Builders of paint lines need a six-axis jointed arm that sprays, handles and polishes parts inside a solvent-paint booth. The air there can ignite, so the arm must never be a source of ignition. Mist settles on everything, so the outside must be smooth and easy to wipe, with no loose hoses or leads. The line builder bolts the arm to its own plinth, fits its own spray gun or gripper and connects a control cabinet that stands outside the booth. Clean compressed air is at hand.

This is a middle-priced product: cost matters, but a stopped paint line costs more. The maker is a robot builder with its own machining, gear cutting, sheet-metal work and assembly. Regional suppliers offer castings, forgings, weldments, mouldings, extrusions, coatings, motors and gear units.

| Need | Target or limit |
|---|---|
| Volume | 300 a year |
| Payload | 20 kg, centre of gravity up to 220 mm from the wrist centre and 100 mm off the last axis |
| Reach, first axis to wrist centre | 1668 mm |
| Speed, axes 1 to 6 | 154, 154, 171, 355, 355, 355 °/s |
| Range, axes 1 to 6 (zero: upper arm upright, forearm level; plus is forward and down) | ±172; −115 to +147; −98 to +83; ±167; ±115; ±360° |
| Repeatability | ±0.1 mm |
| Mass | at most 270 kg |
| Plinth, holding base and connectors | 650 × 450 mm |
| Anchors | four M16 on a 335 mm square |
| Tool face | ISO 9409-1-40-4-M6 |
| Booth | zone 1, gas group IIB, class T4; IP65; 0 to 45 °C |
| Compressed air | at most 200 l/min |

## Design

**What the load asks of the shoulder**

The worst pose is the arm stretched out level. The payload then hangs 1.72 m from J2 and asks 20 × 9.81 × 1.72 = 337 N m. The arm's own weight adds an estimated 535 N m, so J2 must hold about 872 N m before anything moves. That number governs the layout.

**Keeping gas away from six motors**

| Option | Result |
|---|---|
| A flameproof housing on each motor | Each extra kilogram at the wrist costs 9.81 × 1.50 = 15 N m at J2, which has 17 N m to spare. Loses. |
| One closed cavity from base to wrist, purged and held above booth pressure | Ordinary servo motors, and no lead outside. Chosen. |

A 6 mm tube carries air to the noses of both wrist covers. The air flows back past every motor to a relief valve at the base. The design flow is 140 l/min at 15 mbar. Power stays off until three minutes of flow (420 l at the design rate) have passed, and is cut below 0.5 mbar. The two main connectors are flameproof, and the purge switches have their own intrinsically safe socket.

**Dividing 1668 mm**

J2 stands 170 mm ahead of J1. The upper arm is 715 mm, and the wrist centre lies 770 mm along and 140 mm above J3: 170 + 715 + √(770² + 140²) = 1668 mm. With J2 over J1, the arm would need those 170 mm itself. The payload alone would then add 33 N m at J2, twice the margin.

A balancer would relieve J2, but it adds joints and surfaces that collect paint outside the sealed cavity. I leave it out, so J2's margin stays open: its reducer bears 980 N m, but using that takes a stronger motor.

**Hollow joints for the harness**

A motor in line with a solid reducer is shorter, but it blocks the cable's way. J1 to J4 therefore have hollow reducers with the motor beside the axis, joined by a spur pair. At J1 the bundle sweeps a circle of about 38 mm as it twists, in a lined tube that is 40 mm clear at its narrowest. At J4 the harness twists over 730 mm: 167° / 0.73 m = 229° a metre, against 360 allowed.

J1 to J3 use cycloidal reducers, which bear the high starting torque and carry the links on their own bearings. J4 to J6 use the lighter strain wave units.

| Joint | Weight asks, N m (estimate) | Drive gives, rated / peak, N m | Motor at top speed, rpm |
|---|---|---|---|
| J1 | 0 | 889 / 2450 | 2987 of 3000 |
| J2 | 872 | 889 / 2450 | 2987 of 3000 |
| J3 | 314 | 390 / 1030 | 4484 of 5000 |
| J4 | 45 | 67 / 203 | 4649 of 6000 |
| J5 | 45 | 52 / 107 | 5917 of 6000 |
| J6 | 20 | 33 / 74 | 4792 of 5000, with J5 turning |

For J2: 9.55 N m × 36.75 × 76/24 × 0.8 = 889 N m. J5 is limited by its reducer, not its motor. Tilt on the J1 bearing is an estimated 1150 of 2450 N m. On J4's it is 220 of 580 at rest and up to 540 in motion.

**Wrist motors: in the box or at the elbow**

Motors at the elbow would save about 17 N m at J2, but they need concentric shafts and more gears through J4. I put both motors across the wrist box, each with a toothed belt of 5 mm pitch. J5's belt drives its reducer directly. J6's belt turns a cross shaft on the J5 axis, and a mitre pair takes the drive round the corner. The J6 motor must therefore follow J5's movement. No lead crosses J5 or J6.

**Iron for the upper arm, aluminium for the turret**

The upper arm is a hollow iron casting, about 142 × 65 mm at the waist with walls of 7 to 10 mm. Even J2's full 2450 N m gives only about 30 MPa there (2450 N m / 85 cm³). Tripled at the window's corners that is 90 MPa, against a fatigue strength of about 180 for common ductile iron. Stiffness decides: aluminium in the same shape would bend more than twice as far. It would be lighter, but the arm stays iron for its stiffness.

The turret is aluminium. In iron it would weigh 58 kg instead of 22 and bring the robot to 296 kg, 26 too many. It is wide enough for the softer metal: taken as a box of only 270 × 81 mm with 9 mm walls (4880 cm⁴), it turns the shoulder by 872 N m × 0.345 m / (70 GPa × 4880 cm⁴) = 0.09 mrad under J2's load. That lowers the payload by 0.15 mm, against 0.06 mm with iron. How far it twists when J1 starts and stops must still be worked out.

At 300 a year, sand casting with cores gives closed hollow links without costly dies. It asks for 1.2° of draft and 3 mm of stock on machined faces.

| Pieces | Material | Process |
|---|---|---|
| Base, turntable, upper arm | ductile iron | sand cast, milled |
| Turret, elbow and J4 housings, neck, wrist box, tilting body, cast covers | aluminium A356 | sand cast, milled |
| J4 flange, wrist cap | aluminium 6061-T6 | turned, drilled |
| J3 gear case, zero block | aluminium 6061-T6 | milled |
| Elbow cap, hub covers | aluminium 6061-T6 | laser cut, countersunk |
| Doors, gear lid, floor, connector, motor and bearing plates | steel S235 | laser cut, tapped or milled where needed |
| Trunnion, cross shaft, cable tubes, tool flange, washers | steel C45 | turned |
| J4 stop block | steel C45 | milled |
| Spur gears | 16MnCr5 | hobbed, case-hardened, ground |
| Gaskets | FKM | knife cut |
| Tube liners | PA6 | moulded |

Motors, reducers, belts, pulleys, mitre gears, bearings, seals, buffers and connectors are bought.

**Joints that hold air, grease and zero**

Cover gaskets are 1.5 mm thick in beds 1.2 mm deep, so they are squeezed 20 % when metal meets metal. At J1 to J4 the reducers and motors sit on O-rings. Six kinds of face have no room for a groove and rely on sealant. FKM swells in ketones and esters, so the buyer must name the booth's solvents.

Mechanical stops lie just past the range: J1 at 173.3°, J3 at +84.2° and J4 at 168°. J1's pin sees 2450 / 0.166 = 14.8 kN at peak torque; whether its M12 stud bears that is to be tested. At full speed the payload alone brings ½ × 20 × (2.69 × 1.89)² = 258 J, which 14.8 kN takes 17 mm to stop; the 24 mm pin can't yield that far. J1 needs a stronger stop, sized for the whole arm's swing, whose lug travels with the pin: the 16° outside ±172° are only 46 mm there, too little for a fixed lug and a long stroke each way. J3's two pins fall short too: ½ × 20 × (2.98 × 1.01)² = 91 J at 1030 / 0.108 = 9.5 kN takes 9.5 mm, more than their thin sleeves yield. They need a longer stroke, and J2's buffers and J4's dowel need the same sum. Buffers catch the upper arm at −120° and +161°. Backward, J3 meets its buffer only at −171°. Reamed holes set the zeros. The encoders keep their turn counts without a battery. Cells on the base would stay live without purge air, and the whole circuit, encoders included, would have to be proved intrinsically safe.

**Building and reaching it again**

1. Build the turret with the J1 drive and set it on the base.
2. Add the J2 drive, the upper arm and the bench-built elbow, then the J4 flange and neck.
3. Draw in the harness with every cover off, and tie it.
4. Add the bench-built wrist, then its two motors and belts.
5. Grease, close the covers, test for leaks and set the zeros.

The J1 motor comes out through the turret's side door. Slotted plates tension the wrist belts.

**Check against the brief**

| Target | Verdict |
|---|---|
| 20 kg payload | Still open: at rest the estimate puts J2 at 98 % of its rating, so the arm must be weighed before release. The tilt that J6's own bearing can take is still to be confirmed |
| Reach | Met, 1668 mm |
| Speeds | To be tested under load. The motors reach the speeds, but lifting the full load at full reach at 154°/s takes 872 × 2.69 / 0.8 = 2.9 kW from J2's 2 kW motor, which it can give only briefly. The controller cuts acceleration there to about 7 rad/s² |
| Ranges | Missed in part: in some poses the wrist reaches the shoulder before J3 ends its fold, and the controller bars these. Does the buyer need the full fold there? |
| Repeatability | To be tested |
| Mass 270 kg | Not shown yet: the links add up to an estimated 260 kg, as the aluminium turret saves 36 kg. That leaves 10 kg for the harness, the grease, the paint and thick castings, all to be weighed |
| Plinth | Met for the base and its own connectors, about 551 × 406 mm. Whether the plugs on the cabinet's leads fit in the 99 mm left is to be drawn |
| Anchors | Met, four 18 mm holes on a 335 mm square |
| Tool face | Hole pattern met; the 25 mm recess is only 4 mm deep, which is to be checked against the standard |
| Zone 1, IIB, T4, IP65, 0 to 45 °C | To be tested and certified. Servo ratings usually hold only to 40 °C, so the motors' heating in the closed cavity must be worked out first |
| Compressed air | 140 l/min by design; to be tested |
| Smooth, easy to wipe | Missed in part: no lead hangs outside, but mist gathers in the covers' open screw notches and between the neck's six ribs. These need caps and a smooth sleeve |
| Middle price, 300 a year | Not costed |

The weak spots are J2's thin margin and J5's reducer. Its 52 N m holds at 2000 rpm, and it can see nearly 6000, so its life needs a test.

**Two risks still open**

The model that follows still has the J1 and J3 pins. They hold up the release, because they could hurt someone.

design.py (build123d, millimetres) builds the pieces and their assembly, and ends with product, the parts list, where each made piece names the folder of its shop programs. Its other words: bodies: what moves as one, the first standing still; joins: how the copies of a body hold; joints: a tree, each at 0 in the pose drawn; couples: gears, screws, belts and cables; cables: drawn only; order: each copy with the way it comes from, and how far; show: about six seconds of the product at work; stands: false if it is held, hung or bolted down; mounted: what a wall, door or bench holds; yearly: how many are made in a year; spec: the ratings, loads, sizes and flows of such a product; drives: what moves each axis; tools: tool points with their payload; tolerances: datums, sizes and fits that matter, by piece. Part 1 of 5:

FILE: design.py
import functools
import math
from typing import NamedTuple

from build123d import *

# Each link is drawn in its own frame, with x forward, z up and the upper arm on the -y side.

# ---------------------------------------------------------------- axes
SHOULDER_X, SHOULDER_Z = 170, 545  # J2 from J1 and from the floor
ARM_L = 715  # J2 to J3
ELBOW_RISE = 140  # J3 to the line of J4
FORE_L = 770  # J3 to the wrist centre, along J4
WRIST_L = 110  # wrist centre to the tool face
J2_POSE, J3_POSE = -36, 5  # positive is forward and down
SHOULDER, J4_LINE, WRIST, CENTRE = (SHOULDER_X, SHOULDER_Z), (0, ELBOW_RISE), (FORE_L, 0), (0, 0)

# ---------------------------------------------------------------- shop sizes
DRAFT = 1.2  # of all sand castings
STOCK = 3  # left on cast faces that are machined
LEAD = 0.6  # lead-in chamfer of seats and spigots
PLAY = 0.03  # a pilot is so much under its bore
BORING_HEAD, MILLED = 100, 0.12  # a wider seat is circled with an end mill, and gets so much more room for its scatter; so does a milled pilot
SEAT = 0.02  # a press seat is so much under its ring or pin
GASKET_SHEET, GASKET = 1.5, 1.2  # soft FKM sheet, and the depth of its bed: 20 % squeeze when metal meets metal
LAND, GASKET_PLAY = 2, 0.2  # the metal that stands round a bed, and the gasket's room in it
DOWEL_L = {4: 10, 6: 16, 8: 20}  # ISO 2338
ZERO_D, ZERO_DEPTH = 4, 6  # a pair of holes across each joint takes the two prongs of the mastering gauge at its zero
SEAL_LEAD, SEAL_TIP = 20, {30: 27.3, 35: 32, 50: 46.4, 59: 55.1}  # DIN 3760: angle and first diameter of a shaft's lead-in
PLUG_M, PLUG_PITCH, PLUG_L = 10, 1, 8  # DIN 906 taper plugs
PITCH = {3: 0.5, 4: 0.7, 5: 0.8, 6: 1, 8: 1.25, 10: 1.5, 12: 1.75, 16: 2}
CLEAR = {3: 3.4, 4: 4.5, 5: 5.5, 6: 6.6, 8: 9, 10: 11, 12: 13.5, 16: 18}
HEAD = {3: 5.5, 4: 7, 5: 8.5, 6: 10, 8: 13, 10: 16, 12: 18}  # ISO 4762
SPOT = {3: 6.5, 4: 8, 5: 10, 6: 11, 8: 15, 10: 18, 12: 20, 16: 32}  # counterbores
POINT, JIG_POINT, FLAT_POINT = 140, 118, 180  # drill points on the machines, in a jig, and over a thin floor
GLANDS = {2: (3, 1.5), 1.5: (2.2, 1.1)}  # width and depth of a face groove, by cord: 25 % squeeze, 70 % full
PLANES = {"X": Plane.YZ, "Y": Plane.XZ, "Z": Plane.XY}
CUT = Mode.SUBTRACT
X, Y, Z = Vector(1, 0, 0), Vector(0, 1, 0), Vector(0, 0, 1)


# ---------------------------------------------------------------- sketches and features
# A feature runs along an axis "X", "Y" or "Z" between two levels; u and v are the other two coordinates, in the order x, y, z.
def spot(axis, level, u, v):
    return Vector({"X": (level, u, v), "Y": (u, level, v), "Z": (u, v, level)}[axis])


def sign(x):
    return 1 if x > 0 else -1


def polar(r, angle, centre=CENTRE):
    return centre[0] + r * math.cos(math.radians(angle)), centre[1] + r * math.sin(math.radians(angle))


def ring(pcd, count, start=0, centre=CENTRE):
    return [polar(pcd / 2, start + k * 360 / count, centre) for k in range(count)]


def corners(du, dv, centre=CENTRE):
    return [(centre[0] + a * du, centre[1] + b * dv) for a, b in ((1, 1), (-1, 1), (-1, -1), (1, -1))]


def circle(d, centre=CENTRE):
    """An outline is a list of circles (u, v, r) with a band laid round them anticlockwise; a negative r is a hollow."""
    return [(*centre, d / 2)]


def rounded(points, radius=0):
    """The outline of a polygon; a third number at a corner is its own radius."""
    if sum(p[0] * q[1] - q[0] * p[1] for p, q in zip(points, points[1:] + points[:1])) < 0:
        points = points[::-1]
    out = []
    for p, q, s in zip(points[-1:] + points[:-1], points, points[1:] + points[:1]):
        a, b = Vector(q[0] - p[0], q[1] - p[1]).normalized(), Vector(s[0] - q[0], s[1] - q[1]).normalized()
        turn = math.atan2(a.cross(b).Z, a.dot(b))
        r = q[2] if len(q) > 2 else radius
        inward = (b - a).normalized() * (r / math.cos(turn / 2))
        out.append((q[0] + inward.X, q[1] + inward.Y, r * sign(turn)))
    return out


def oblong(u0, u1, v0, v1, radius):
    return rounded([(u0, v0), (u1, v0), (u1, v1), (u0, v1)], radius)


def grown(outline, by):
    return [(u, v, r + by) for u, v, r in outline]


def flipped(points):
    """The other half of a polygon that is symmetric about v = 0."""
    return [(p[0], -p[1], *p[2:]) for p in points[::-1]]


def arcs(outline):
    """Each circle of an outline with the directions of the band's normal where it arrives and leaves."""
    if len(outline) == 1:
        return [(*outline[0], 0, 180), (*outline[0], 180, 360)]
    normal = [math.degrees(math.atan2(q[1] - p[1], q[0] - p[0]) - math.acos((p[2] - q[2]) / math.dist(p[:2], q[:2]))) for p, q in zip(outline, outline[1:] + outline[:1])]
    return [(u, v, r, a, a + (b - a) % 360 - 360 * (r < 0)) for (u, v, r), a, b in zip(outline, normal[-1:] + normal[:-1], normal)]


def band(outline, place):
    """The outline as a wire; place(u, v) gives its points."""
    if len(outline) == 1:
        u, v, r = outline[0]
        across, up = place(u + 1, v) - place(u, v), place(u, v + 1) - place(u, v)
        return Wire([Edge.make_circle(r, Plane(place(u, v), across, across.cross(up)))])
    bends = [[place(*polar(r, t, (u, v))) for t in (a, (a + b) / 2, b)] for u, v, r, a, b in arcs(outline)]
    edges = []
    for bend, following in zip(bends, bends[1:] + bends[:1]):
        if (bend[0] - bend[2]).length > 1e-6:
            edges.append(Edge.make_three_point_arc(*bend))
        edges.append(Edge.make_line(bend[2], following[0]))
    return Wire(edges)


def sketch(axis, level, outline):
    return Face(band(outline, lambda u, v: spot(axis, level, u, v)))


def slab(axis, outline, a, b, mode=Mode.ADD):
    """A straight extrusion from level a to level b."""
    return add(Solid.extrude(sketch(axis, a, outline), spot(axis, b - a, 0, 0)), mode=mode)


def turned(axis, profile, centre=CENTRE, mode=Mode.ADD):
    """A revolve of (diameter, level) corners; a third number rounds the corner."""
    section = band(rounded([(p[0] / 2, *p[1:]) for p in profile]), lambda r, level: spot(axis, level, centre[0] + r, centre[1]))
    return add(Solid.revolve(Face(section), 360, Axis(spot(axis, 0, *centre), spot(axis, 1, 0, 0))), mode=mode)


def swept(axis, outline, profile, mode=Mode.ADD):
    """A body with a shaped wall: profile lists (inset from the outline, level, corner radius) from one flat end to the other."""
    if len(outline) == 1:
        u, v, r = outline[0]
        return turned(axis, [(0, profile[0][1]), *[(2 * (r - p[0]), *p[1:]) for p in profile], (0, profile[-1][1])], (u, v), mode)
    far = 4000
    section = rounded([(-far, profile[0][1]), *[(-p[0], *p[1:]) for p in profile], (-far, profile[-1][1])])
    ends = [[e for e in band(section, lambda out, level: spot(axis, level, *polar(r + out, t, (u, v)))).edges() if (e @ 0.5 - spot(axis, 0, u, v)).cross(spot(axis, 1, 0, 0)).length < far / 4]
            for u, v, r, a, b in arcs(outline) for t in (a, b)]
    bends, faces, normal = arcs(outline), [], PLANES[axis].z_dir
    for k, (u, v, r, a, b) in enumerate(bends):
        nu, nv, nr = bends[(k + 1) % len(bends)][:3]
        run = spot(axis, 0, *polar(nr, b, (nu, nv))) - spot(axis, 0, *polar(r, b, (u, v)))
        faces += [Face.revolve(e, abs(b - a), Axis(spot(axis, 0, u, v), normal * sign(b - a))) for e in ends[2 * k]]
        faces += [Face.extrude(e, run) for e in ends[2 * k + 1]]
    rim = [polar(r, t, (u, v)) for u, v, r, a, b in arcs(section) for t in (a, b)]
    for level in (profile[0][1], profile[-1][1]):
        faces.append(sketch(axis, level, grown(outline, max(out for out, h in rim if abs(h - level) < 1e-6))))
    return add(Solid(Shell(faces)).fix(), mode=mode)


def taper(length):
    return abs(length) * math.tan(math.radians(DRAFT))


def drafted(axis, outline, a, b, edge=0, back=None, back_edge=0, mode=Mode.ADD):
    """A cast extrusion: full size at level a, with draft toward b (and toward back, on the other side of a), and a rounded edge."""
    behind = [] if back is None else [(taper(back - a), back, back_edge)]
    return swept(axis, outline, [*behind, (0, a), (taper(b - a), b, edge)], mode)


class Pocket(NamedTuple):
    """A machined face or seat: all inside the outline is cut away from top to floor. With lead, its mouth at top is chamfered; an island stays."""
    axis: str
    outline: list
    top: float
    floor: float
    lead: float = 0
    island: list = None

    def solids(self):
        way = sign(self.top - self.floor)
        with BuildPart(mode=Mode.PRIVATE) as room:
            if self.lead:
                swept(self.axis, self.outline, [(0, self.floor), (0, self.top - way * self.lead), (-self.lead - 0.1, self.top + way * 0.1)])
            else:
                slab(self.axis, self.outline, self.floor, self.top)
            if self.island:
                slab(self.axis, self.island, self.floor, self.top + way, CUT)
        return room.solids()


class Holes(NamedTuple):
    """Holes from the level mouth to the level end. fit: "drill", "ream" or "tap" (d is the thread); head: a counterbore (diameter, its top), whose floor is the mouth; sink: a countersink's diameter."""
    axis: str
    spots: list
    mouth: float
    end: float
    d: float
    fit: str = "drill"
    blind: bool = False
    head: tuple = None
    sink: float = 0
    pitch: float = 0
    point: float = POINT

    def core(self):
        size = self.d - {"tap": self.pitch or PITCH.get(self.d), "ream": 0.2, "drill": 0}[self.fit]
        return size if self.fit == "drill" else round(size, 1) if size < 13 else size // 0.25 * 0.25

    def run_out(self):
        """How far the drill goes on at its full diameter; in a jig the reamer follows it all the way."""
        return {"tap": 2 * (self.pitch or PITCH.get(self.d, 1)), "ream": 0.6 * (self.point != JIG_POINT), "drill": 0}[self.fit] if self.blind else 0

    def solids(self):
        way = sign(self.end - self.mouth)
        top = [(0, self.head[1]), (self.head[0], self.head[1]), (self.head[0], self.mouth), (self.d, self.mouth)] if self.head else [(0, self.mouth), (self.d, self.mouth)]
        if self.sink:
            top[-1:] = [(self.sink, self.mouth), (self.d, self.mouth + way * (self.sink - self.d) / 2)]
        foot, tip = self.end + way * self.run_out(), way * self.core() / 2 / math.tan(math.radians(self.point / 2))
        step = [(self.core(), self.end), (self.core(), foot)] if self.run_out() else []
        with BuildPart(mode=Mode.PRIVATE) as hole:
            turned(self.axis, [*top, (self.d, self.end), *step, (0, foot + tip * self.blind)])
        return [hole.solid().moved(Location(spot(self.axis, 0, *s))) for s in self.spots]

    def places(self, level=None):
        """Where screws stand that go in at the mouth, or at another level."""
        out = spot(self.axis, sign(self.mouth - self.end), 0, 0)
        return [Location(Plane(spot(self.axis, self.mouth if level is None else level, *s), z_dir=out)) for s in self.spots]

    def threads(self, male=False):
        return [{"male": male, "d": self.d, "pitch": self.pitch or PITCH[self.d], "from": spot(self.axis, self.mouth, *s), "to": spot(self.axis, self.end, *s)} for s in self.spots]


def tapped(axis, spots, size, mouth, end, blind=True, **more):
    return Holes(axis, spots, mouth, end, size, "tap", blind, **more)


def bolted(axis, spots, size, seat, end, top=None):
    """Clearance holes for screws whose heads bear on the level seat; with top, in a counterbore from there."""
    return Holes(axis, spots, seat, end, CLEAR[size], head=None if top is None else (SPOT[size], top))


def sunk(axis, spots, size, face, end):
    """For countersunk screws, ISO 10642."""
    return Holes(axis, spots, face, end, CLEAR[size], sink=2.24 * size)


def dowelled(axis, spots, d, mouth, way, under=0):
    """Blind holes for half of a dowel pin; with under, it is pressed in."""
    return Holes(axis, spots, mouth, mouth + way * (DOWEL_L[d] / 2 + 0.5), d - under, "ream", True)


def zero_hole(axis, at, mouth):
    """It goes in toward the joint's axis, which lies at level 0."""
    return Holes(axis, [at], mouth, mouth - sign(mouth) * ZERO_DEPTH, ZERO_D, "ream", True, point=JIG_POINT)


def radial(angle, r, y, centre=CENTRE):
    """A place on a hub about y, whose z points outward."""
    x, z = polar(r, angle, centre)
    return Pos(x, y, z) * Rot(0, 90 - angle, 0)


def bore(axis, d, top, floor, centre=CENTRE, lead=LEAD):
    return Pocket(axis, circle(d + MILLED * (lead > 0 and d > BORING_HEAD), centre), top, floor, lead)


class ORing(NamedTuple):
    bore: float
    cord: float = 2

    def groove(self, axis, face, way, centre=CENTRE):
        """In a face that looks along way."""
        (width, depth), middle = GLANDS[self.cord], self.bore + self.cord
        return Pocket(axis, circle(middle + width, centre), face, face - way * depth, island=circle(middle - width, centre))


CASE_RING, MOTOR_RING, CARRIER_RING, ELBOW_RING, J3_RING, J3_MOTOR_RING = ORing(203), ORing(114), ORing(161), ORing(157), ORing(109), ORing(73, 1.5)
J4_CASE_RING, J4_MOTOR_RING, J4_OUT_RING, NECK_RING, COLLAR_RING = ORing(119), ORing(53, 1.5), ORing(54), ORing(96), ORing(82)
PORT_RING, PORT_D = ORing(11, 1.5), 8  # round the hole by which old grease leaves a carrier


def machine(*features, at=Pos()):
    for feature in features:
        add([at * solid for solid in feature.solids()], mode=CUT)


# ---------------------------------------------------------------- base
FOOT_X, FOOT_Y, FOOT_H, FOOT_CORNER = 208, 200, 22, 16
CORNER_X, CORNER_Y, CORNER_H = 120, 104, 29  # raised pads of the anchor bolts
DRUM_D, DRUM_H, DRUM_WALL = 392, 179, 9  # its rim stands 7 up inside the turntable's skirt
BASE_PART = 12  # parting line, and the underside of the duct
DUCT_X, DUCT_Y, DUCT_H = -298, 125, 146
GUSSET_H, GUSSET_T, GUSSET_X = 147, 17, 50
GUSSET = [(GUSSET_X - 5, 0), (190, 0), (190, FOOT_H - 2), (119, 46, 90), (97, GUSSET_H, 6), (GUSSET_X - 5, GUSSET_H)]
PAD_X, PAD_W, PAD_H, PAD_Y = 62, 28, 46, 202
RIB_ANGLE, RIB_T, RIB_H, RIB_R = 28, 22, 104, 228
MARK_W, MARK_H = 30, 167  # pad on the front of the drum
DUCT_BOSS_Z, DUCT_BOSS_D, DUCT_BOSS_L = 79, 15, 30  # behind the connector plate's side screws
J1_FACE = 83  # the J1 carrier stands here
DECK_T, DECK_PAD_D, WELL_FLOOR = 18, 190, 78
OUTLET_PAD, OUTLET_PAD_H = oblong(16, 46, 180, DRUM_D / 2 + 1, 5), 81  # of the grease plug, on the drum's left
J1_STOP_R, STOP_LUG_T, STOP_LUG_H = 166, 15, 168  # the turntable's pin meets this lug 1.3 degrees past the range


@functools.cache
def base_body():
    foot = [(FOOT_X, FOOT_Y - FOOT_CORNER), (FOOT_X - FOOT_CORNER, FOOT_Y), (FOOT_CORNER - FOOT_X, FOOT_Y), (-FOOT_X, FOOT_Y - FOOT_CORNER)]
    with BuildPart() as gusset:
        drafted("Z", rounded([(GUSSET_X, 150), (GUSSET_X + 22, 150), (GUSSET_X + 22, FOOT_Y - GUSSET_T), (188, FOOT_Y - GUSSET_T), (188, FOOT_Y - 0.5), (GUSSET_X, FOOT_Y - 0.5)], 5), BASE_PART, GUSSET_H + 1)
        slab("Y", rounded(GUSSET), 0, FOOT_Y + 1, Mode.INTERSECT)
        drafted("Z", oblong(PAD_X - PAD_W / 2, PAD_X + PAD_W / 2, 170, PAD_Y + 1, 3), BASE_PART, PAD_H, back=-STOCK)
    with BuildPart() as rib:
        drafted("Z", oblong(170, RIB_R + 6, -RIB_T / 2, RIB_T / 2, 4), BASE_PART, RIB_H + 1)
        slab("Y", rounded([(160, 0), (RIB_R, 0), (RIB_R, FOOT_H), (DRUM_D / 2 + 9, 55, 70), (DRUM_D / 2 + 1, RIB_H), (160, RIB_H)]), -RIB_T, RIB_T, Mode.INTERSECT)
    with BuildPart() as corner:
        drafted("Z", rounded([(CORNER_X, CORNER_Y), (FOOT_X - 1, CORNER_Y), *[(x - 1, y - 1) for x, y in foot[:2]], (CORNER_X, FOOT_Y - 1)], 5), BASE_PART, CORNER_H, 3)
    with BuildPart() as body:
        drafted("Z", rounded(foot + flipped(foot), 5), BASE_PART, FOOT_H, 3, back=-STOCK)
        swept("Z", circle(DRUM_D), [(-1, FOOT_H - 1), (taper(DRUM_H) - 1, DRUM_H, 2)])
        drafted("Z", oblong(DUCT_X - STOCK - 2, -100, -DUCT_Y, DUCT_Y, 8), BASE_PART, DUCT_H + STOCK, 3)
        for side in (1, -1):
            swept("X", circle(DUCT_BOSS_D, (side * (DUCT_Y - 4), DUCT_BOSS_Z)), [(0, DUCT_X - STOCK), (0, DUCT_X + DUCT_BOSS_L, 5)])
        pair = [gusset.part, gusset.part.mirror(Plane.YZ), corner.part, corner.part.mirror(Plane.YZ)]
        add([*pair, *(g.mirror(Plane.XZ) for g in pair), *(rib.part.rotate(Axis.Z, a) for a in (RIB_ANGLE, -RIB_ANGLE))])
        drafted("Z", oblong(180, DRUM_D / 2 + 3, -MARK_W / 2, MARK_W / 2, 5), BASE_PART, MARK_H)
        drafted("Z", OUTLET_PAD, BASE_PART, OUTLET_PAD_H, 2)
        well = DRUM_D - 2 * DRUM_WALL
        turned("Z", [(0, J1_FACE + 2 * STOCK), (DECK_PAD_D, J1_FACE + 2 * STOCK, 2), (DECK_PAD_D + 10, WELL_FLOOR, 4), (well - 8, WELL_FLOOR, 8), (well - 4, DRUM_H + 1), (0, DRUM_H + 1)], mode=CUT)
        lug = oblong(-STOP_LUG_T / 2, STOP_LUG_T / 2, J1_STOP_R - 16, well / 2 + 2, 3)
        drafted("Z", grown(lug, taper(STOP_LUG_H - 10 - WELL_FLOOR)), WELL_FLOOR - 1, STOP_LUG_H, 2)
    return body.part


# ---------------------------------------------------------------- duct cover
BOX_X0, BOX_X1, BOX_Y, BOX_TOP, BOX_WALL = -298, -232, 104, 176, 6


@functools.cache
def duct_cover_body():
    with BuildPart() as body:
        drafted("Z", oblong(BOX_X0, BOX_X1, -BOX_Y, BOX_Y, 8), DUCT_H - STOCK, BOX_TOP, 4)
    return body.part


# ---------------------------------------------------------------- turntable and turret
SKIRT_D, SKIRT_Z0, SKIRT_Z1 = 448, 172, 200
TURRET_Y, TURRET_X1, TURRET_X0, TURRET_WALL = 106, 194, -186, 9
SEAM_Y = -25  # face of the J2 motor and its cover, and the turret's parting line
SEAT_Y = -110  # the J2 reducer's flange sits here
RING_D, RING_Y, ROOF_Z = 263, -137, 378  # the ring runs on as a lip round the reducer's flange
HUMP_X0, HUMP_X1, HUMP_Z = -197, -6, 484  # over the J1 motor, which rises 47, moves 45 toward the door, rises 38 more and comes out
HUMP = [(HUMP_X1, 414, 10), (-31, HUMP_Z, 12), (-165, HUMP_Z, 12), (HUMP_X0, 436, 14)]
HEADROOM, HEADROOM_Y = oblong(-181, -110, 322, 397, 14), -57  # for that motor's near corner
BUSTLE = [(-166, 361, 10), (-210, 341, 14), (-232, 295, 40), (-233, 246, 10), (-213, 238, 6), (-206, 221, 6)]
TURRET_LOW = [(TURRET_X0, 221, 4), (TURRET_X0, SKIRT_Z1 - STOCK - 2, 6), (TURRET_X1, SKIRT_Z1 - STOCK - 2, 6)]
TURRET_NEAR = [*TURRET_LOW, (TURRET_X1, 560, 10), (95, 648, 10), (-67, 510, 20), (-146, 434, 30), *BUSTLE]
TURRET_FAR = [*TURRET_LOW, (TURRET_X1, ROOF_Z, 8), (HUMP_X1, ROOF_Z, 8), *HUMP, (HUMP_X0, 348, 5), *BUSTLE[1:]]
SLAB = [(-180, 222), (164, 222), (164, 500), (-72, 500), (-143, 432, 30), (-166, 352, 10), (-180, 340)]
SLAB_Y, WING_Y, BLOCK_Y = -121, -135, -188
WING = [(-80, 224, 8), (-80, 363, 8), (-157, 363, 10), (-208, 339, 14), (-229, 295, 40), (-230, 248, 10), (-211, 241, 6), (-204, 224, 6)]
SIDE_PADS = [(-64, -22, 366, 399), (-84, -44, 332, 362)]  # for a hose bracket
# the stop block and its nose: rear, front at the face, front at the wall, face, the height of the face's front corner, and how far the rear corner is hipped to clear the arm
BLOCK, NOSE_BLOCK = (-40, 55, 84, BLOCK_Y, 273, 30), (50, 119, 121, -160, 273, 0)
BLOCK_FOOT, BLOCK_FALL, BLOCK_RISE, BLOCK_WALL = 224, 17, 39, 11  # their tops fall to the front and rise to the wall by these angles
FOOT_BLEND = [(4 - TURRET_Y, SKIRT_Z1 - STOCK - 1), (SLAB_Y + 2, SKIRT_Z1 - STOCK - 1), (SLAB_Y + 2, SKIRT_Z1 + 2), (1 - TURRET_Y, SKIRT_Z1 + 4, 12), (1 - TURRET_Y, 224), (4 - TURRET_Y, 224)]
BUFFER_D, BUFFER_L, BUFFER_LEAN = 60, 40, 24
BUFFER_PLACES = [Pos(28, -153, 322) * Rot(0, BLOCK_FALL, 0) * Rot(BUFFER_LEAN, 0, 0), Pos(127, -152, 270) * Rot(0, 90, 0) * Rot(2, 0, 0)]
BUFFER_PAD, BUFFER_PAD_T = [(0, 0, BUFFER_D / 2 + 1), (BUFFER_D / 2, 36, 3), (-BUFFER_D / 2, 36, 3)], (24, 10)  # it runs into the wall
EYE = (-120, -72)
EYE_BOSS_D, EYE_Z = 42, 515
SHELF_X, SHELF_Y, SHELF_Z0, SHELF_Z1 = 222, 118, 283, 305
FINS_Y, FIN_T, FIN_Z0, FIN_Z1 = (-68, 0, 68), 16, 236, 360
HOOD = [(-26, 492), (12, 384), (244, 384), (290, 440), (290, 622), (246, 671), (60, 671), (-26, 618)]
HOOD_Y, HOOD_BULGE_Y, HOOD_WALL, HOOD_FLANGE = 118, 155, 6, 21
HOOD_BULGE = [(SHOULDER_X - 100, SHOULDER_Z, 72), (SHOULDER_X + 50, SHOULDER_Z, 54)]
RING_BOSS_R, RING_BOSS_ANGLES, RING_BOSS_W = (145, 150), (39, -53), 50
RING_BOSSES = [rounded([polar(side * (RING_BOSS_W / 2 + flare), a + 90, polar(r, a, SHOULDER)) for r, flare, side in ((100, 10, -1), (top, 0, -1), (top, 0, 1), (100, 10, 1))], 12) for a, top in zip(RING_BOSS_ANGLES, RING_BOSS_R)]


def stop_wedge(rear, front, root, face, corner, hip, wall=0):
    """A wedge on the side wall; with wall, the room inside it."""
    fall, rise, back = math.tan(math.radians(BLOCK_FALL)), math.tan(math.radians(BLOCK_RISE)), SLAB_Y + 3 + wall
    sections = []
    for y in (back, face + wall):
        out = (y - face) / (SLAB_Y - face)
        x0, x1, foot = rear + wall - 4 * out, front - wall + (root - front) * out, BLOCK_FOOT + wall + 2 * (1 - out)
        top = lambda x: corner - (x - front) * fall + (y - face) * rise - wall * math.hypot(1, fall, rise)
        ridge = x0 + 10 + hip * out
        rear_top = [(ridge, top(ridge)), (x0, top(ridge) - (ridge - x0) / 2)] if hip else [(x0, top(x0))]
        sections.append(band(rounded([(x0, foot), (x1, foot), (x1, top(x1)), *rear_top], 4), lambda u, v: Vector(u, y, v)))
    with BuildPart(mode=Mode.PRIVATE) as wedge:
        add(Solid.make_loft(sections, ruled=True))
        fillet(wedge.faces().sort_by(Axis.Y)[0].edges(), 2)
    return wedge.part


def buffer_pad(place, thickness):
    with BuildPart(mode=Mode.PRIVATE) as pad:
        swept("Z", BUFFER_PAD, [(0, 0, 1), (0, -thickness - 5)])
        slab("X", rounded([(-40, 2.5 - thickness), (40, -2.5 - thickness), (40, -50), (-40, -50)]), -40, 40, CUT)
    return place * pad.part


@functools.cache
def turret_front():
    """The shelf and its three gussets."""
    with BuildPart() as front:
        drafted("X", oblong(-SHELF_Y, TURRET_Y - 0.5, SHELF_Z0, SHELF_Z1, 4), TURRET_X1 - 12, SHELF_X, 2)  # its left end stays under the face that the turret lies on
        middle = (SHELF_Z0 + SHELF_Z1) / 2
        for y in FINS_Y:
            with BuildPart(mode=Mode.PRIVATE) as fin:
                drafted("X", oblong(y - FIN_T / 2, y + FIN_T / 2, FIN_Z0, FIN_Z1, 6), TURRET_X1 - 6, SHELF_X)
                slab("Y", rounded([(TURRET_X1 - 8, FIN_Z0 - 14), (SHELF_X - 3, middle, 10), (TURRET_X1 - 8, FIN_Z1 + 14)]), -SHELF_Y, SHELF_Y, Mode.INTERSECT)
            add(fin.part)
    return front.part


@functools.cache
def turret_body():
    part = SEAM_Y + STOCK
    with BuildPart() as body:
        drafted("Y", rounded(TURRET_NEAR), part, -TURRET_Y, 4)
        drafted("Y", rounded(TURRET_FAR), part, TURRET_Y + STOCK, 3)
        drafted("Y", grown(rounded(HOOD, 22), 2), part, SEAM_Y - HOOD_FLANGE, 6)
        drafted("Y", circle(RING_D + 3, SHOULDER), part, RING_Y, 2)
        for boss in RING_BOSSES:
            drafted("Y", boss, part - 1, SEAT_Y + 4, 5)
        drafted("Y", rounded(SLAB, 8), -TURRET_Y + 6, SLAB_Y, 5)
        drafted("Y", rounded(WING), -TURRET_Y + 8, WING_Y, 3)
        for pad in SIDE_PADS:
            drafted("Y", oblong(*pad, 3), SLAB_Y + 2, WING_Y - 1, 1)
        add([stop_wedge(*BLOCK), stop_wedge(*NOSE_BLOCK), *map(buffer_pad, BUFFER_PLACES, BUFFER_PAD_T)])
        drafted("Y", HEADROOM, part, HEADROOM_Y, 6)
        with BuildPart(mode=Mode.PRIVATE) as blend:
            slab("X", rounded(FOOT_BLEND), TURRET_X0, TURRET_X1)
            drafted("Y", oblong(TURRET_X0 + 8, TURRET_X1 - 10, SKIRT_Z1 - STOCK, 230, 2), 4 - TURRET_Y, SLAB_Y, mode=Mode.INTERSECT)
        with BuildPart(mode=Mode.PRIVATE) as lug:
            slab("Z", [(*EYE, EYE_BOSS_D / 2), (EYE[0], part, EYE_BOSS_D / 2 + 2)], 420, EYE_Z + 2 * STOCK)
            drafted("Y", oblong(EYE[0] - 40, EYE[0] + 40, 400, EYE_Z + STOCK + 1, 5), part, -TURRET_Y, mode=Mode.INTERSECT)
        add([lug.part, blend.part, turret_front()])
    return body.part


@functools.cache
def shoulder_cover_body():
    with BuildPart() as body:
        drafted("Y", rounded(HOOD, 22), SEAM_Y - STOCK, HOOD_Y, 8)
        drafted("Y", HOOD_BULGE, HOOD_Y - 2, HOOD_BULGE_Y, 12)
    return body.part


# ---------------------------------------------------------------- upper arm
ARM_PART = -150  # parting line
HUB_D, HUB_FACE_D, HUB_Y0, HUB_STEP_Y, HUB_Y1 = 257, 208, -140, -172, -197
RECESS_ANGLES, RECESS_DEPTH, RECESS_IN, RECESS_OUT, RECESS_END = (30, 150, 270), 10, 38, 83.8, 14  # one over each group of the carrier's screws
HEAD_D, HEAD_Y0, HEAD_Y1, HEAD_FLOOR, HEAD_RIM = 150, -121, -189, -166, 8
HEAD_BOSS_D, GUARD_D, GUARD_Y0, GUARD_Y1 = 162, 188, -117, -123.5  # the guard covers the screws of the J3 reducer
J2_FACE, J3_FACE = -142, -123  # of the carriers
HUB_WEB_Y, HEAD_WEB_Y = -160, -136
# z, half width, outer face, inner face, and the chamfer of the outer edges across and deep
ARM_ROWS = [(0, 106, -191, -141, 8, 13), (65, 103, -216, -141, 8, 10), (130, 89, -225, -141, 10, 15), (195, 78, -219, -141, 17, 22), (260, 74, -213, -141, 21, 24), (325, 72, -209, -141, 22, 24),
            (390, 71, -206, -141, 22, 24), (455, 72, -204, -140, 22, 24), (520, 73, -202, -135, 22, 24), (585, 75, -199, -127, 22, 23)]
ARM_NECK_Z, ARM_NECK_W = 560, 68
POCKET_Z, POCKET_W = 205, 56
LUGS = [(238, 40), (382, 34)]  # z and length of the two pads on the front edge
J3_STOP_R, ARM_STOP_ANGLE, ELBOW_STOP_ANGLE, STOP_BOSS_D = 108, 178, -85, 32  # a pin on the arm's head and one on the elbow meet 1.2 degrees past the range, as the forearm folds
ARM_STOP, ELBOW_STOP = polar(J3_STOP_R, ARM_STOP_ANGLE, (0, ARM_L)), polar(J3_STOP_R, ELBOW_STOP_ANGLE)


def arm_section(z, w, outer, inner, cx, cy, wall=0):
    w, outer, inner = w - wall, outer + wall, inner - wall
    half = [(w - taper(inner - ARM_PART) - 3, inner), (w - taper(inner - ARM_PART), inner - 3), (w, min(ARM_PART, inner - 4)), (w - taper(outer + cy - ARM_PART) * 1.5, outer + cy), (w - cx, outer)]
    return Wire.make_polygon([(x, y, z) for x, y in half + [(-x, y) for x, y in half[::-1]]])


def recess(angle):
    """An oval between two arcs, round the heads of three screws."""
    ends = [(*polar(70, angle + side * 22), RECESS_END) for side in (-1, 1)]
    return [ends[0], (0, 0, RECESS_OUT), ends[1], (*polar(RECESS_IN + 43, angle), 43)]


def screw_well(angle):
    return [(*polar(70, angle + side * 22), 11.5) for side in (-1, 0, 1)]


@functools.cache
def arm_body():
    with BuildPart() as body:
        add(Solid.make_loft([arm_section(*row) for row in ARM_ROWS]))
        swept("Y", [(0, 0, 92), (POCKET_W - 40, POCKET_Z - 48, 26), (40 - POCKET_W, POCKET_Z - 48, 26)], [(0, HUB_Y1, 8), (-24, -240)], CUT)
        turned("Y", [(0, HUB_Y0 + 1), (HUB_D - 0.6, HUB_Y0 + 1, 1), (HUB_D, ARM_PART), (HUB_D - 9, HUB_STEP_Y + 4, 12), (HUB_FACE_D + 6, HUB_STEP_Y - 4, 10), (HUB_FACE_D, HUB_Y1, 5), (0, HUB_Y1)])
        for angle in RECESS_ANGLES:
            swept("Y", recess(angle), [(0, HUB_Y1 + RECESS_DEPTH + 2), (-1, HUB_Y1 + 1.5, 3), (-3.5, HUB_Y1 - 1)], CUT)
            swept("Y", screw_well(angle), [(0.5, HUB_WEB_Y - 2, 2), (-0.2, HUB_Y1)], CUT)
        flare = [(0, ARM_L, HEAD_D / 2), (-ARM_NECK_W - 100, 615, -100), (20 - ARM_NECK_W, ARM_NECK_Z, 20), (ARM_NECK_W - 20, ARM_NECK_Z, 20), (ARM_NECK_W + 100, 615, -100)]
        drafted("Y", flare, ARM_PART, HEAD_Y1, 3, back=-128, back_edge=3)
        well = HEAD_BOSS_D - 10
        turned("Y", [(0, ARM_PART), (HEAD_BOSS_D, ARM_PART), (HEAD_BOSS_D, GUARD_Y1, 1), (GUARD_D, GUARD_Y1, 2), (GUARD_D - 0.4, GUARD_Y0 + 2), (well + 1, GUARD_Y0 + 2), (well, HEAD_Y0 + 1), (0, HEAD_Y0 + 1)],
               (0, ARM_L))  # the step lies on the parting line
        drafted("Y", [(*ARM_STOP, STOP_BOSS_D / 2), (*polar(HEAD_D / 2 - 20, ARM_STOP_ANGLE, (0, ARM_L)), 21)], ARM_PART, HEAD_Y0 - 1, 1)
        drafted("Y", circle(STOP_BOSS_D - 7, ARM_STOP), HEAD_Y0 - 2, HEAD_Y0 + 2)
        drafted("Y", oblong(4 - ARM_NECK_W, ARM_NECK_W - 4, ARM_L - GUARD_D / 2 - 3, ARM_L - 40, 20), GUARD_Y1 - 7, GUARD_Y1 + 2.5, 1)
        for z, length in LUGS:
            drafted("Y", oblong(60, 83, z - length / 2, z + length / 2, 5), ARM_PART, ARM_PART - 12, 2, back=HUB_Y0 + 1)
        with BuildPart(mode=Mode.PRIVATE) as dish:
            swept("Y", grown(flare, -HEAD_RIM - 2), [(0, HEAD_FLOOR, 2), (-3, -215)])
            slab("X", rounded([(HEAD_FLOOR + 1, 800), (HEAD_FLOOR + 1, 645), (-205, 565), (-230, 565), (-230, 800)]), -100, 100, Mode.INTERSECT)
        add(dish.part, mode=CUT)
    return body.part


# ---------------------------------------------------------------- elbow
BARREL_D, BARREL_X1, BARREL_X0 = 176, 167, -156
ELBOW_DRUM_D, ELBOW_SEAT_Y, ELBOW_FAR_Y, ELBOW_COVER_Y = 190, -97, 92, 141
ELBOW_WALL, ELBOW_BLEND = 6, 22
FAR_DRUM = [(0, 0, 82), (-66, 0, 68)]
# x, radius of the back about J4, and the belly's underside, half width and corner radius
ELBOW_ROWS = [(BARREL_X0 - STOCK, 71, 9, 67, 63), (-140, 73.5, -17, 71, 52), (-115, 77, -53, 76, 40), (-80, 81.5, -75, 80, 38), (-30, 86, -78, 83, 40),
              (25, 88, -55, 83, 47), (75, 88, -13, 81, 53), (120, 88, 16, 75, 53), (BARREL_X1 + STOCK, 88, 35, 66, 52)]
DRUM_SIDE = [(ELBOW_DRUM_D - 1, -130), (ELBOW_DRUM_D + 5, 11, 150), (155, 130)]  # diameter and y, from the reducer to the motor's cover
PIN, PIN_BOSS_D, PIN_D, PIN_L = (74, 162), 70, 50, 70
REAR = [(0, ELBOW_RISE, 70), (0, 76, 66)]
REAR_X = -190
ELBOW_LUG, ELBOW_LUG_Y = [(*ELBOW_STOP, STOP_BOSS_D / 2), (*polar(ELBOW_DRUM_D / 2 - 22, ELBOW_STOP_ANGLE), 26)], -70


def on_j4(outline):
    return [(u, v + ELBOW_RISE, *r) for u, v, *r in outline]


def belly(back, under, half, corner):
    """A section of the elbow: its round back, and a belly whose underside has draft from a keel."""
    flat = half - corner
    return [(0, ELBOW_RISE, back), (-flat, under + corner + flat * 0.06, corner), (0, under + corner, corner), (flat, under + corner + flat * 0.06, corner)]


def elbow_skin(wall=0):
    """The loft through the rows; with wall, the room inside it."""
    sections = []
    for before, (x, back, under, half, corner), after in zip(ELBOW_ROWS[:1] + ELBOW_ROWS, ELBOW_ROWS, ELBOW_ROWS[1:] + ELBOW_ROWS[-1:]):
        floor = wall * math.hypot(1, (after[2] - before[2]) / (after[0] - before[0]))
        sections.append(band(belly(back - wall, under + floor, half - wall, corner - wall), lambda u, v: Vector(x, u, v)))
    return Solid.make_loft(sections)


def elbow_drum(wall=0):
    return turned("Y", [(0, DRUM_SIDE[0][1]), *[(d - 2 * wall, *rest) for d, *rest in DRUM_SIDE], (0, DRUM_SIDE[-1][1])])


@functools.cache
def elbow_body():
    with BuildPart() as body:
        add(elbow_skin())
        elbow_drum()
        fillet(body.edges(Select.NEW), ELBOW_BLEND)
        drafted("Y", circle(PIN_BOSS_D + 2, PIN), -50, ELBOW_SEAT_Y - STOCK, 3)
        slab("Y", oblong(-200, 200, -150, 250, 0), ELBOW_SEAT_Y - STOCK - 1, -140, CUT)
        slab("Y", oblong(-200, 200, -150, 250, 0), ELBOW_FAR_Y + STOCK, 140, CUT)
        drafted("Y", [(0, 0, FAR_DRUM[0][2] - 2), grown(FAR_DRUM, 2)[1]], 20, ELBOW_FAR_Y + STOCK)
        drafted("Y", ELBOW_LUG, ELBOW_LUG_Y, ELBOW_SEAT_Y - STOCK + 0.5, 2)
    return body.part


@functools.cache
def elbow_cover_body():
    with BuildPart() as body:
        drafted("Y", FAR_DRUM, ELBOW_FAR_Y - STOCK, ELBOW_COVER_Y, 12)
    return body.part


@functools.cache
def rear_cover_body():
    with BuildPart() as body:
        swept("X", REAR, [(0, BARREL_X0 + STOCK), (0.5, BARREL_X0 - 20, 12), (12, REAR_X, 12)])
    return body.part


# ---------------------------------------------------------------- forearm, along J4 from J3
J4_RING_X, J4_FACE, J4_FLANGE_D, NECK_X0 = 204, 205, 148, 219
NECK_D, NECK_CONE_X, COLLAR_X, COLLAR_W, NECK_X1 = 86, 322, 440, 92, 456
NECK_FLANGE_T, NECK_RIB_T, NECK_RIBS = 12, 18, 6
WRIST_X0, WRIST_H, WRIST_Y, FORK_X, FORK_Y, COVER_Y = 470, 106, 64, 676, 48, 97
NOSE = 22  # chamfer of the wrist box's corners
WRIST_SIDE = [(FORE_L + 58, WRIST_H / 2 - 28), (FORE_L + 30, WRIST_H / 2), (WRIST_X0 + 14, WRIST_H / 2), (WRIST_X0, WRIST_H / 2 - NOSE)]


@functools.cache
def neck_body():
    with BuildPart() as rib:
        slab("Z", rounded([(NECK_X0 + 2, 30), (NECK_X0 + 2, 71), (282, 64, 70), (NECK_CONE_X + 8, NECK_D / 2 - 3), (NECK_CONE_X + 8, 30)]), -NECK_RIB_T, NECK_RIB_T)
        drafted("X", oblong(20, 90, -NECK_RIB_T / 2 - 2, NECK_RIB_T / 2 + 2, 4), NECK_X0, NECK_CONE_X + 10, mode=Mode.INTERSECT)
    with BuildPart() as body:
        shoulder = NECK_X0 + NECK_FLANGE_T + 2
        turned("X", [(0, NECK_X0 - 2 * STOCK), (J4_FLANGE_D - 3, NECK_X0 - 2 * STOCK), (J4_FLANGE_D - 4, shoulder, 2), (NECK_D + 14, shoulder + 1, 4), (NECK_D, NECK_CONE_X, 100), (NECK_D, COLLAR_X), (0, COLLAR_X)])
        slab("Y", rounded([(NECK_X0 - 2, -80), (NECK_X0 - 2 - taper(80), 0), (NECK_X0 - 2, 80), (NECK_X0 - 10, 80), (NECK_X0 - 10, -80)]), -80, 80, CUT)
        add([rib.part.rotate(Axis.X, k * 360 / NECK_RIBS) for k in range(NECK_RIBS)])
        drafted("Z", oblong(COLLAR_X - STOCK, NECK_X1 + STOCK + 3, -COLLAR_W / 2, COLLAR_W / 2, 3), 0, COLLAR_W / 2, 1, back=-COLLAR_W / 2, back_edge=1)
    return body.part


@functools.cache
def wrist_box_body():
    with BuildPart() as body:
        drafted("Y", grown(rounded(WRIST_SIDE + flipped(WRIST_SIDE), 8), 1), 0, WRIST_Y + STOCK, back=-WRIST_Y - STOCK)
        drafted("Y", oblong(NECK_X1 - STOCK, WRIST_X0 + 20, -COLLAR_W / 2, COLLAR_W / 2, 3), 0, COLLAR_W / 2, 1, back=-COLLAR_W / 2, back_edge=1)
    return body.part


def cover_slope(wall):
    return [(FORE_L + 18, COVER_Y + 5 - wall), (FORE_L + 64, COVER_Y - 24 - wall), (FORE_L + 64, COVER_Y + 5)]


@functools.cache
def wrist_cover_body():
    with BuildPart() as body:
        swept("Y", rounded(WRIST_SIDE + flipped(WRIST_SIDE), 12), [(0, WRIST_Y - STOCK), (0.6, COVER_Y - 9, 4), (7, COVER_Y, 4)])
        slab("Z", rounded(cover_slope(0)), -WRIST_H, WRIST_H, CUT)
    return body.part


# ---------------------------------------------------------------- bought drive units
class Reducer(NamedTuple):
    """A hollow cycloidal reducer with its tube, gears and motor seat. Levels count from the carrier's face toward the motor."""
    carrier: float
    body: float
    flange: float
    flange_from: float
    seat: float
    length: float
    sleeve: float
    sleeve_end: float
    sleeve_pcd: float
    case_pcd: float
    case_m: int
    case_n: int
    carrier_spots: list
    carrier_m: int
    tube: float
    tube_bore: float
    tube_flange: float
    seal: tuple
    module: float
    teeth: tuple
    gear_from: float
    gear_to: float
    roof: float
    motor: float
    ratio: float
    port_r: float
    port_angle: float
    case_dowel: int

    def offset(self):
        """From the joint's axis to the motor's."""
        return self.module * sum(self.teeth) / 2

    def port(self):
        """The hole through the carrier, by which grease leaves that has passed the whole reducer."""
        return polar(self.port_r, self.port_angle)

    def pin(self):
        return polar(math.hypot(*self.carrier_spots[0]), 180 - self.port_angle)

    def case_pin(self, centre=CENTRE):
        return centre[0] - self.case_pcd / 2, centre[1]

    def tube_spots(self):
        return ring((self.tube + self.tube_flange) / 2 + 1, 4, 45)

    def case_bolts(self):
        return bolted("Z", ring(self.case_pcd, self.case_n, 180 / self.case_n), self.case_m, self.flange_from + self.case_m + 0.5, self.seat, self.flange_from)


def trefoil(pcd, spread):
    """Three groups of three screws, which leave the way up the arm free."""
    return [polar(pcd / 2, group + k * spread) for group in (30, 150, 270) for k in (-1, 0, 1)]


BIG = Reducer(176, 199, 250, 10, 32, 68, 80, 72, 68, 226, 10, 12, trefoil(140, 22), 12, 50, 44, 78, (72, 8), 2, (76, 24), 81, 100, 103, 117, 36.75, 62, -30, 8)  # 980 N m, J1 and J2
SMALL = Reducer(126, 154, 188, 8, 26, 60, 58, 66, 49, 172, 6, 16, trefoil(88, 26), 8, 35, 30, 56, (52, 7), 1.5, (64, 24), 72, 86, 89, 103, 59, 42, 210, 6)  # 410 N m, J3


class Motor(NamedTuple):
    """An AC servo motor with brake and absolute encoder. Its flange's face is z = 0, and its shaft points down."""
    frame: float
    length: float
    flange: float
    spigot: float
    spigot_h: float
    pcd: float
    screw: int
    shaft: float
    shoulder: float
    shaft_l: float
    key: tuple
    end_screw: int
    plug: float
    tail_plugs: bool

    def spots(self, centre=CENTRE):
        return ring(self.pcd, 4, 45, centre)

    def bolts(self):
        return bolted("Z", self.spots(), self.screw, self.flange, 0)

    def key_level(self):
        return -(self.shoulder + self.shaft_l) / 2

    def plugs(self):
        """The mouths of the power plug and of the encoder plug, and the way that a cable goes in."""
        if self.tail_plugs:
            return [((0, dy, self.length + self.plug / 2), (1, 0, 0)) for dy in (-8, 8)]
        return [((dx, (self.frame + self.plug) / 2, self.length * 0.6), (0, 0, 1)) for dx in (self.plug - 2, 2 - self.plug)]


MOTOR_130 = Motor(130, 170, 12, 110, 5, 145, 8, 22, 9, 36, (6, 6, 20), 8, 16, False)  # 2 kW, 9.55 N m, J1 and J2
MOTOR_80 = Motor(80, 150, 8, 70, 3, 90, 5, 16, 9, 31, (5, 5, 16), 6, 12, False)  # 1 kW, 3.18 N m, J3
MOTOR_400 = Motor(60, 130, 8, 50, 3, 70, 5, 14, 6, 25, (5, 5, 16), 5, 10, True)  # 400 W, 1.27 N m, J4 and J5
MOTOR_200 = MOTOR_400._replace(length=105)  # 200 W, 0.64 N m, J6
KEYWAY = {3: 1.4, 5: 2.3, 6: 2.8}  # DIN 6885, depth in the hub
PIN_D8, PIN_L8 = 8, DOWEL_L[8]
# hollow strain wave unit 32 of J4; levels from its flange's seat
J4_OD, J4_FLANGE_T, J4_PCD, J4_BODY, J4_DEPTH, J4_OUT, J4_LOW, J4_BORE, J4_SHAFT = 147, 11, 132, 115, 32.5, 25, -39.5, 36, 44
J4_OUT_D, J4_OUT_PCD, J4_IN_D, J4_IN_PCD, J4_RATIO = 97, 72, 54, 45, 50
J4_MODULE, J4_TEETH, J4_TUBE, J4_TUBE_BORE, J4_SEAL = 1.5, (44, 28), 30, 25, (47, 7)
# strain wave unit 20 of J5 and J6; levels from its output face
SW_OUT_D, SW_BODY, SW_OD, SW_SEAT, SW_BACK, SW_PILOT, SW_END, SW_PCD = 54, 72, 93, 31, 39, 70, 42, 82
J5_OUT, J6_OUT = (ring(30, 8, 22.5), 5), (ring(36, 8, 22.5), 4)
J5_RATIO, J6_RATIO, SW_PIN = 100, 80, (0, -21)  # SW_PIN: the dowel of an output, seen from the link
# HTD 5M belts, 9 wide, on pulleys of 24 teeth
BELT_PITCH, BELT_W, BELT_BACK, BELT_LAND, BELT_TOOTH = 5, 9, 1.17, 0.57, [(0.58, 1.94), (1.07, 1.61), (1.44, 0.97), (1.8, 0)]
PULLEY_TEETH, PULLEY_OD, PULLEY_FLANGE, PULLEY_HUB, PULLEY_HUB_L, PULLEY_L = 24, 37.05, 42, 27, 6, 19
J5_BELT, J6_BELT = 575, 400
MITRE_MODULE, MITRE_TEETH, MITRE_BACK, MITRE_HUB, SHIM_T, SHIM_D = 1.5, 20, 33, 26, 1, 18


class Stub(NamedTuple):
    """The keyed end of a shaft."""
    shaft: float
    key: tuple

    def key_top(self):
        return self.shaft / 2 + KEYWAY[self.key[0]] - 0.3


PULLEY_STUB, MITRE_STUB = Stub(MOTOR_400.shaft, MOTOR_400.key), Stub(10, (3, 3, 16))  # 3.2 of rim stays between the mitre's keyway and its teeth
# the harness is a round bundle about the air tube, held by cable ties on hexagon spacer bolts M5 or on bosses; the seat and the screw of a tie's eye count from the bundle's middle
RING_R, SLIM_R, LEAD_D = 7.8, 6.3, 6
BUNDLE_R, TIE_W, TIE_T, TIE_SEAT, TIE_SCREW, TIE_EYE = RING_R + LEAD_D / 2, 4.8, 1.3, 14.2, 20.4, (10.6, 1.9)
SADDLE = (-TIE_SCREW, TIE_SCREW)  # where the bundle twists beside it, a tie stands on two posts
POST_AF, POST_L, POST_STUD, LONG_POST_L, LONG_POST_STUD, SHORT_POST_L = 8, 50, 8, 80, 6, 20
# the three stop pins: polyurethane on a steel core
STOP_D, STOP_L, STOP_M, STOP_STUD = 24, 22, 12, 15


def stop_tap(axis, at, face, way):
    return tapped(axis, [at], STOP_M, face, face + way * (STOP_STUD + 3))


OUTLET_TAP = tapped("Z", [CENTRE], PLUG_M, 0, -PLUG_L - 1.5, pitch=PLUG_PITCH)


def outlet_way(unit, r):
    """From a plug at the radius r in to the port of a carrier."""
    return Holes("Z", [CENTRE], OUTLET_TAP.end, unit.port_r - r - 1, 6, blind=True, point=JIG_POINT)


# ---------------------------------------------------------------- plates, gaskets and covers
class Plate(NamedTuple):
    """A flat piece as it is cut: an outline with windows, lugs that stand into the windows, and round holes (u, v, d)."""
    axis: str
    a: float
    b: float
    outline: list
    holes: list
    windows: tuple = ()
    lugs: tuple = ()

    def part(self):
        with BuildPart() as plate:
            slab(self.axis, self.outline, self.a, self.b)
            for window in self.windows:
                slab(self.axis, window, self.a, self.b, CUT)
            if self.lugs:
                for lug in self.lugs:
                    slab(self.axis, lug, self.a, self.b)
                slab(self.axis, self.outline, self.a, self.b, Mode.INTERSECT)
            for u, v, d in self.holes:
                slab(self.axis, circle(d, (u, v)), self.a, self.b, CUT)
        return plate.part


def clear(spots, size):
    return [(*s, CLEAR[size]) for s in spots]


def gasket(axis, face, way, outline, window, holes=(), lugs=()):
    """It lies in a bed that is sunk into face along way, so that the screws draw metal onto metal."""
    return Plate(axis, face, face + way * GASKET, outline, holes, [window], lugs)


def rim_gasket(axis, face, way, rim, width, spots, size, lug=0):
    """Inside the land of a cover's rim, where its edge is out of the paint."""
    return gasket(axis, face, way, grown(rim, -LAND - GASKET_PLAY), grown(rim, -width), clear(spots, size), [circle(lug, s) for s in spots if lug])


def frame_gasket(axis, face, way, window, edge=1, width=5):
    """Round an opening, inside the screws of its plate."""
    return gasket(axis, face, way, grown(window, edge + width), grown(window, edge))


def bed(fitted):
    return Pocket(fitted.axis, grown(fitted.outline, GASKET_PLAY), fitted.a, fitted.b)


def unsqueezed(fitted):
    """A gasket as it is cut, which its two faces press into."""
    proud = sign(fitted.b - fitted.a) * (GASKET_SHEET - GASKET) / 2
    return fitted._replace(a=fitted.a - proud, b=fitted.b + proud)

def lid(taps, outline, thickness, holes=()):
    """The plate that is screwed onto a face."""
    return Plate(taps.axis, taps.mouth, taps.mouth + sign(taps.mouth - taps.end) * thickness, outline, [*clear(taps.spots, taps.d), *holes])


def toward_edge(axis, outline, at, by):
    """The point that lies by from at, on the shortest way out of an outline."""
    foot = spot(axis, 0, *at)
    out = (sketch(axis, 0, outline).outer_wire().closest_points(foot)[0] - foot).normalized()
    return [c for c, name in zip(foot + out * by, "XYZ") if name != axis]


def cover_room(axis, outline, rim, ceiling, wall, spots, lug, seat=None, dome=None):
    """The inside of a cast cover, less the columns of its screws; these run into the wall, and widen under the seats of the heads."""
    way = sign(ceiling - rim)
    with BuildPart() as room:
        add(dome) if dome else drafted(axis, grown(outline, -wall), rim - way * STOCK, ceiling, 4)
        for s in spots:
            flare = [(-taper(seat - rim), seat - way * 7), (-4.5, seat - way * 3), (-5, ceiling + way)] if seat else [(-taper(ceiling - rim), ceiling + way)]
            swept(axis, [(*s, lug / 2), (*toward_edge(axis, outline, s, lug), lug * 1.1)], [(0, rim - way * STOCK), *flare], CUT)
    return room.part


def cover(body, room, *features):
    with BuildPart() as piece:
        add(body)
        add(room, mode=CUT)
        machine(*features)
    return piece.part


# ---------------------------------------------------------------- base, machined
ANCHOR_SQUARE, ANCHOR_M = 335, 16
FLOOR_PLATE_D, FLOOR_OPEN_D, FLOOR_SEAT, FLOOR_T = 236, 190, 12, 3
DECK_UNDER = J1_FACE - DECK_T
PORT_Y, PORT_Z0, PORT_Z1, PORT_T = 100, 36, 122, 6  # the duct's opening and its plate
PORT_SPOTS = [(y, z) for y in (-113, -38, 38, 113) for z in (24, 134)] + [(y, DUCT_BOSS_Z) for y in (-113, 113)]
BOX_MID = (BOX_X0 + BOX_X1) / 2
BOX_SPOTS = corners(21, BOX_Y - 12, (BOX_MID, 0))
BOX_WAY = oblong(BOX_MID - 14, BOX_MID + 14, -60, 60, 10)  # for the earth wire
BASE_SOLE = Pocket("Z", oblong(-FOOT_X - 5, FOOT_X + 5, -PAD_Y - 5, PAD_Y + 5, 0), -2 * STOCK, 0)
BASE_RECESS = bore("Z", FLOOR_PLATE_D + 4, 0, FLOOR_SEAT)
BASE_FLOOR_TAPS = tapped("Z", ring(FLOOR_PLATE_D - 20, 8, 22.5), 6, FLOOR_SEAT, FLOOR_SEAT + 10)
FLOOR_GASKET = frame_gasket("Z", FLOOR_SEAT, 1, circle(FLOOR_OPEN_D), width=7)
rearward = lambda spots: [(-v, u) for u, v in spots]
BASE_BOLTS = bolted("Z", rearward(BIG.carrier_spots), BIG.carrier_m, DECK_UNDER + 1, J1_FACE, DECK_UNDER - 8)
BASE_PINS = Holes("Z", corners(ANCHOR_SQUARE / 2 + 24, 136), 0, CORNER_H, PIN_D8, "ream")
BASE_CLOCK = Holes("Z", rearward([BIG.pin()]), J1_FACE, DECK_UNDER - 3, PIN_D8 - SEAT, "ream")
BASE_ANCHORS = bolted("Z", corners(ANCHOR_SQUARE / 2, ANCHOR_SQUARE / 2), ANCHOR_M, CORNER_H - 2, 0, CORNER_H + 13)
BASE_PAD = Pocket("Z", circle(DECK_PAD_D + 14), J1_FACE + 3 * STOCK, J1_FACE + 3)
BASE_SEAT = bore("Z", BIG.carrier, J1_FACE + 3, J1_FACE)
BASE_GROOVE = CARRIER_RING.groove("Z", J1_FACE, 1)
BASE_WAY = bore("Z", BIG.tube_flange + 6, J1_FACE, DECK_UNDER - 4, lead=0)
# old grease leaves the J1 carrier by a rib under the deck, to a plug on the drum's left; beside it, a drain leaves the floor of the well
J1_PORT, OUTLET_Z, OUTLET_M, OUTLET_PITCH, OUTLET_L = rearward([BIG.port()])[0], 65, 16, 1.5, 10
BASE_PORT, BASE_PORT_GROOVE = Holes("Z", [J1_PORT], J1_FACE, OUTLET_Z, PORT_D), PORT_RING.groove("Z", J1_FACE, 1, J1_PORT)
BASE_OUTLET_TAP = tapped("Y", [(J1_PORT[0], OUTLET_Z)], OUTLET_M, DRUM_D / 2, DRUM_D / 2 - OUTLET_L - 6, False, pitch=OUTLET_PITCH)
BASE_OUTLET = Holes("Y", BASE_OUTLET_TAP.spots, BASE_OUTLET_TAP.end, J1_PORT[1] - 2, BASE_OUTLET_TAP.core(), blind=True, point=JIG_POINT)
BASE_DRAIN = Holes("Y", [(-J1_PORT[0], WELL_FLOOR + 6)], DRUM_D / 2, DRUM_D / 2 - 26, 14, blind=True, point=JIG_POINT)
J1_ZERO_D = 6  # at J1 the mastering pin drops through the turntable into the stop lug
BASE_ZERO = Holes("Z", [(0, J1_STOP_R)], STOP_LUG_H, STOP_LUG_H - 10, J1_ZERO_D, "ream", True)
BASE_TOP = Pocket("Z", oblong(DUCT_X - 10, BOX_X1 + 8, -DUCT_Y - 5, DUCT_Y + 5, 0), DUCT_H + 2 * STOCK, DUCT_H)
BASE_BOX_WAY = Pocket("Z", BOX_WAY, DUCT_H, DUCT_H - 16)
BASE_BOX_TAPS = tapped("Z", BOX_SPOTS, 5, DUCT_H, DUCT_H - 8.5)
BASE_EARTH_TAP = tapped("Z", [(BOX_MID, 12 - BOX_Y)], 5, DUCT_H, DUCT_H - 7)
BASE_BACK = Pocket("X", oblong(-DUCT_Y - 5, DUCT_Y + 5, 5, DUCT_H + 5, 0), DUCT_X - 2 * STOCK, DUCT_X)
BASE_BACK_TAPS = tapped("X", PORT_SPOTS, 6, DUCT_X, DUCT_X + 11)
BASE_PAD_TAPS = [tapped("Y", [(x, z) for x in (-PAD_X, PAD_X) for z in (11, 35)], 8, side * (PAD_Y + 1), side * (PAD_Y - 9)) for side in (-1, 1)]  # for the fork brackets by which the whole robot is lifted, and for the bonding strap


@functools.cache
def base_room():
    """The cored room under the deck and in the duct."""
    low = FLOOR_SEAT + 16
    wide = DRUM_D - 2 * DRUM_WALL
    with BuildPart() as room:
        drafted("Z", oblong(DUCT_X + 16, -130, 10 - DUCT_Y, DUCT_Y - 10, 10), low, DUCT_H - 13, 6, back=BASE_PART + 10, back_edge=5)
        drafted("Z", circle(DRUM_D + 2), DUCT_H, 0, mode=CUT)
        turned("Z", [(0, -STOCK), (FLOOR_OPEN_D - 2, -STOCK), (FLOOR_OPEN_D, low, 3), (FLOOR_PLATE_D + 12, low, 4), (FLOOR_PLATE_D + 30, 11, 4), (wide - 2, 11, 6), (wide, low), (wide - 2, DECK_UNDER + 2, 8),
                     (DECK_PAD_D, DECK_UNDER + 2, 4), (DECK_PAD_D - 12, DECK_UNDER - 2, 4), (BIG.tube_flange, DECK_UNDER - 2, 2), (BIG.tube_flange - 2, J1_FACE + 2 * STOCK), (0, J1_FACE + 2 * STOCK)])
        drafted("Z", oblong(J1_PORT[0] - 13, J1_PORT[0] + 13, J1_PORT[1] - 11, DRUM_D / 2, 10), J1_FACE, OUTLET_Z - 13, 8, mode=CUT)
        drafted("Z", oblong(-220, -150, -60, 60, 10), low, DECK_UNDER + 1, 6, back=low - 4)
        drafted("Z", oblong(DUCT_X - 20, DUCT_X + 40, -PORT_Y, PORT_Y, 8), PORT_Z0, PORT_Z1, 6)
    return room.part


def make_base():
    with BuildPart() as base:
        add(base_body())
        add(base_room(), mode=CUT)
        machine(BASE_SOLE, BASE_RECESS, bed(FLOOR_GASKET), BASE_FLOOR_TAPS, BASE_BOLTS, BASE_PINS, BASE_ANCHORS)
        machine(BASE_PAD, BASE_SEAT, BASE_GROOVE, BASE_CLOCK, BASE_WAY, BASE_TOP, BASE_BOX_WAY, BASE_BOX_TAPS)
        machine(BASE_PORT, BASE_PORT_GROOVE, BASE_ZERO, BASE_EARTH_TAP)
        machine(BASE_BACK, BASE_BACK_TAPS, *BASE_PAD_TAPS, BASE_OUTLET_TAP, BASE_OUTLET, BASE_DRAIN)
    return base.part


# ---------------------------------------------------------------- floor plate, connector plate, duct cover
class Socket(NamedTuple):
    """A flameproof flange connector, with an O-ring in the back of its flange. Its contacts: rings of (circle, count, diameter)."""
    at: tuple
    barrel: float
    flange: float
    square: float
    screw: int
    seal: ORing
    contacts: tuple

    def spots(self, centre=CENTRE):
        return corners(self.square / 2, self.square / 2, centre)

    def bolts(self):
        return bolted("Z", self.spots(), self.screw, SOCKET_FLANGE, 0)

    def groove(self):
        return self.seal.groove("Z", 0, -1)


FLOOR_PLATE = lid(BASE_FLOOR_TAPS, circle(FLOOR_PLATE_D), FLOOR_T)
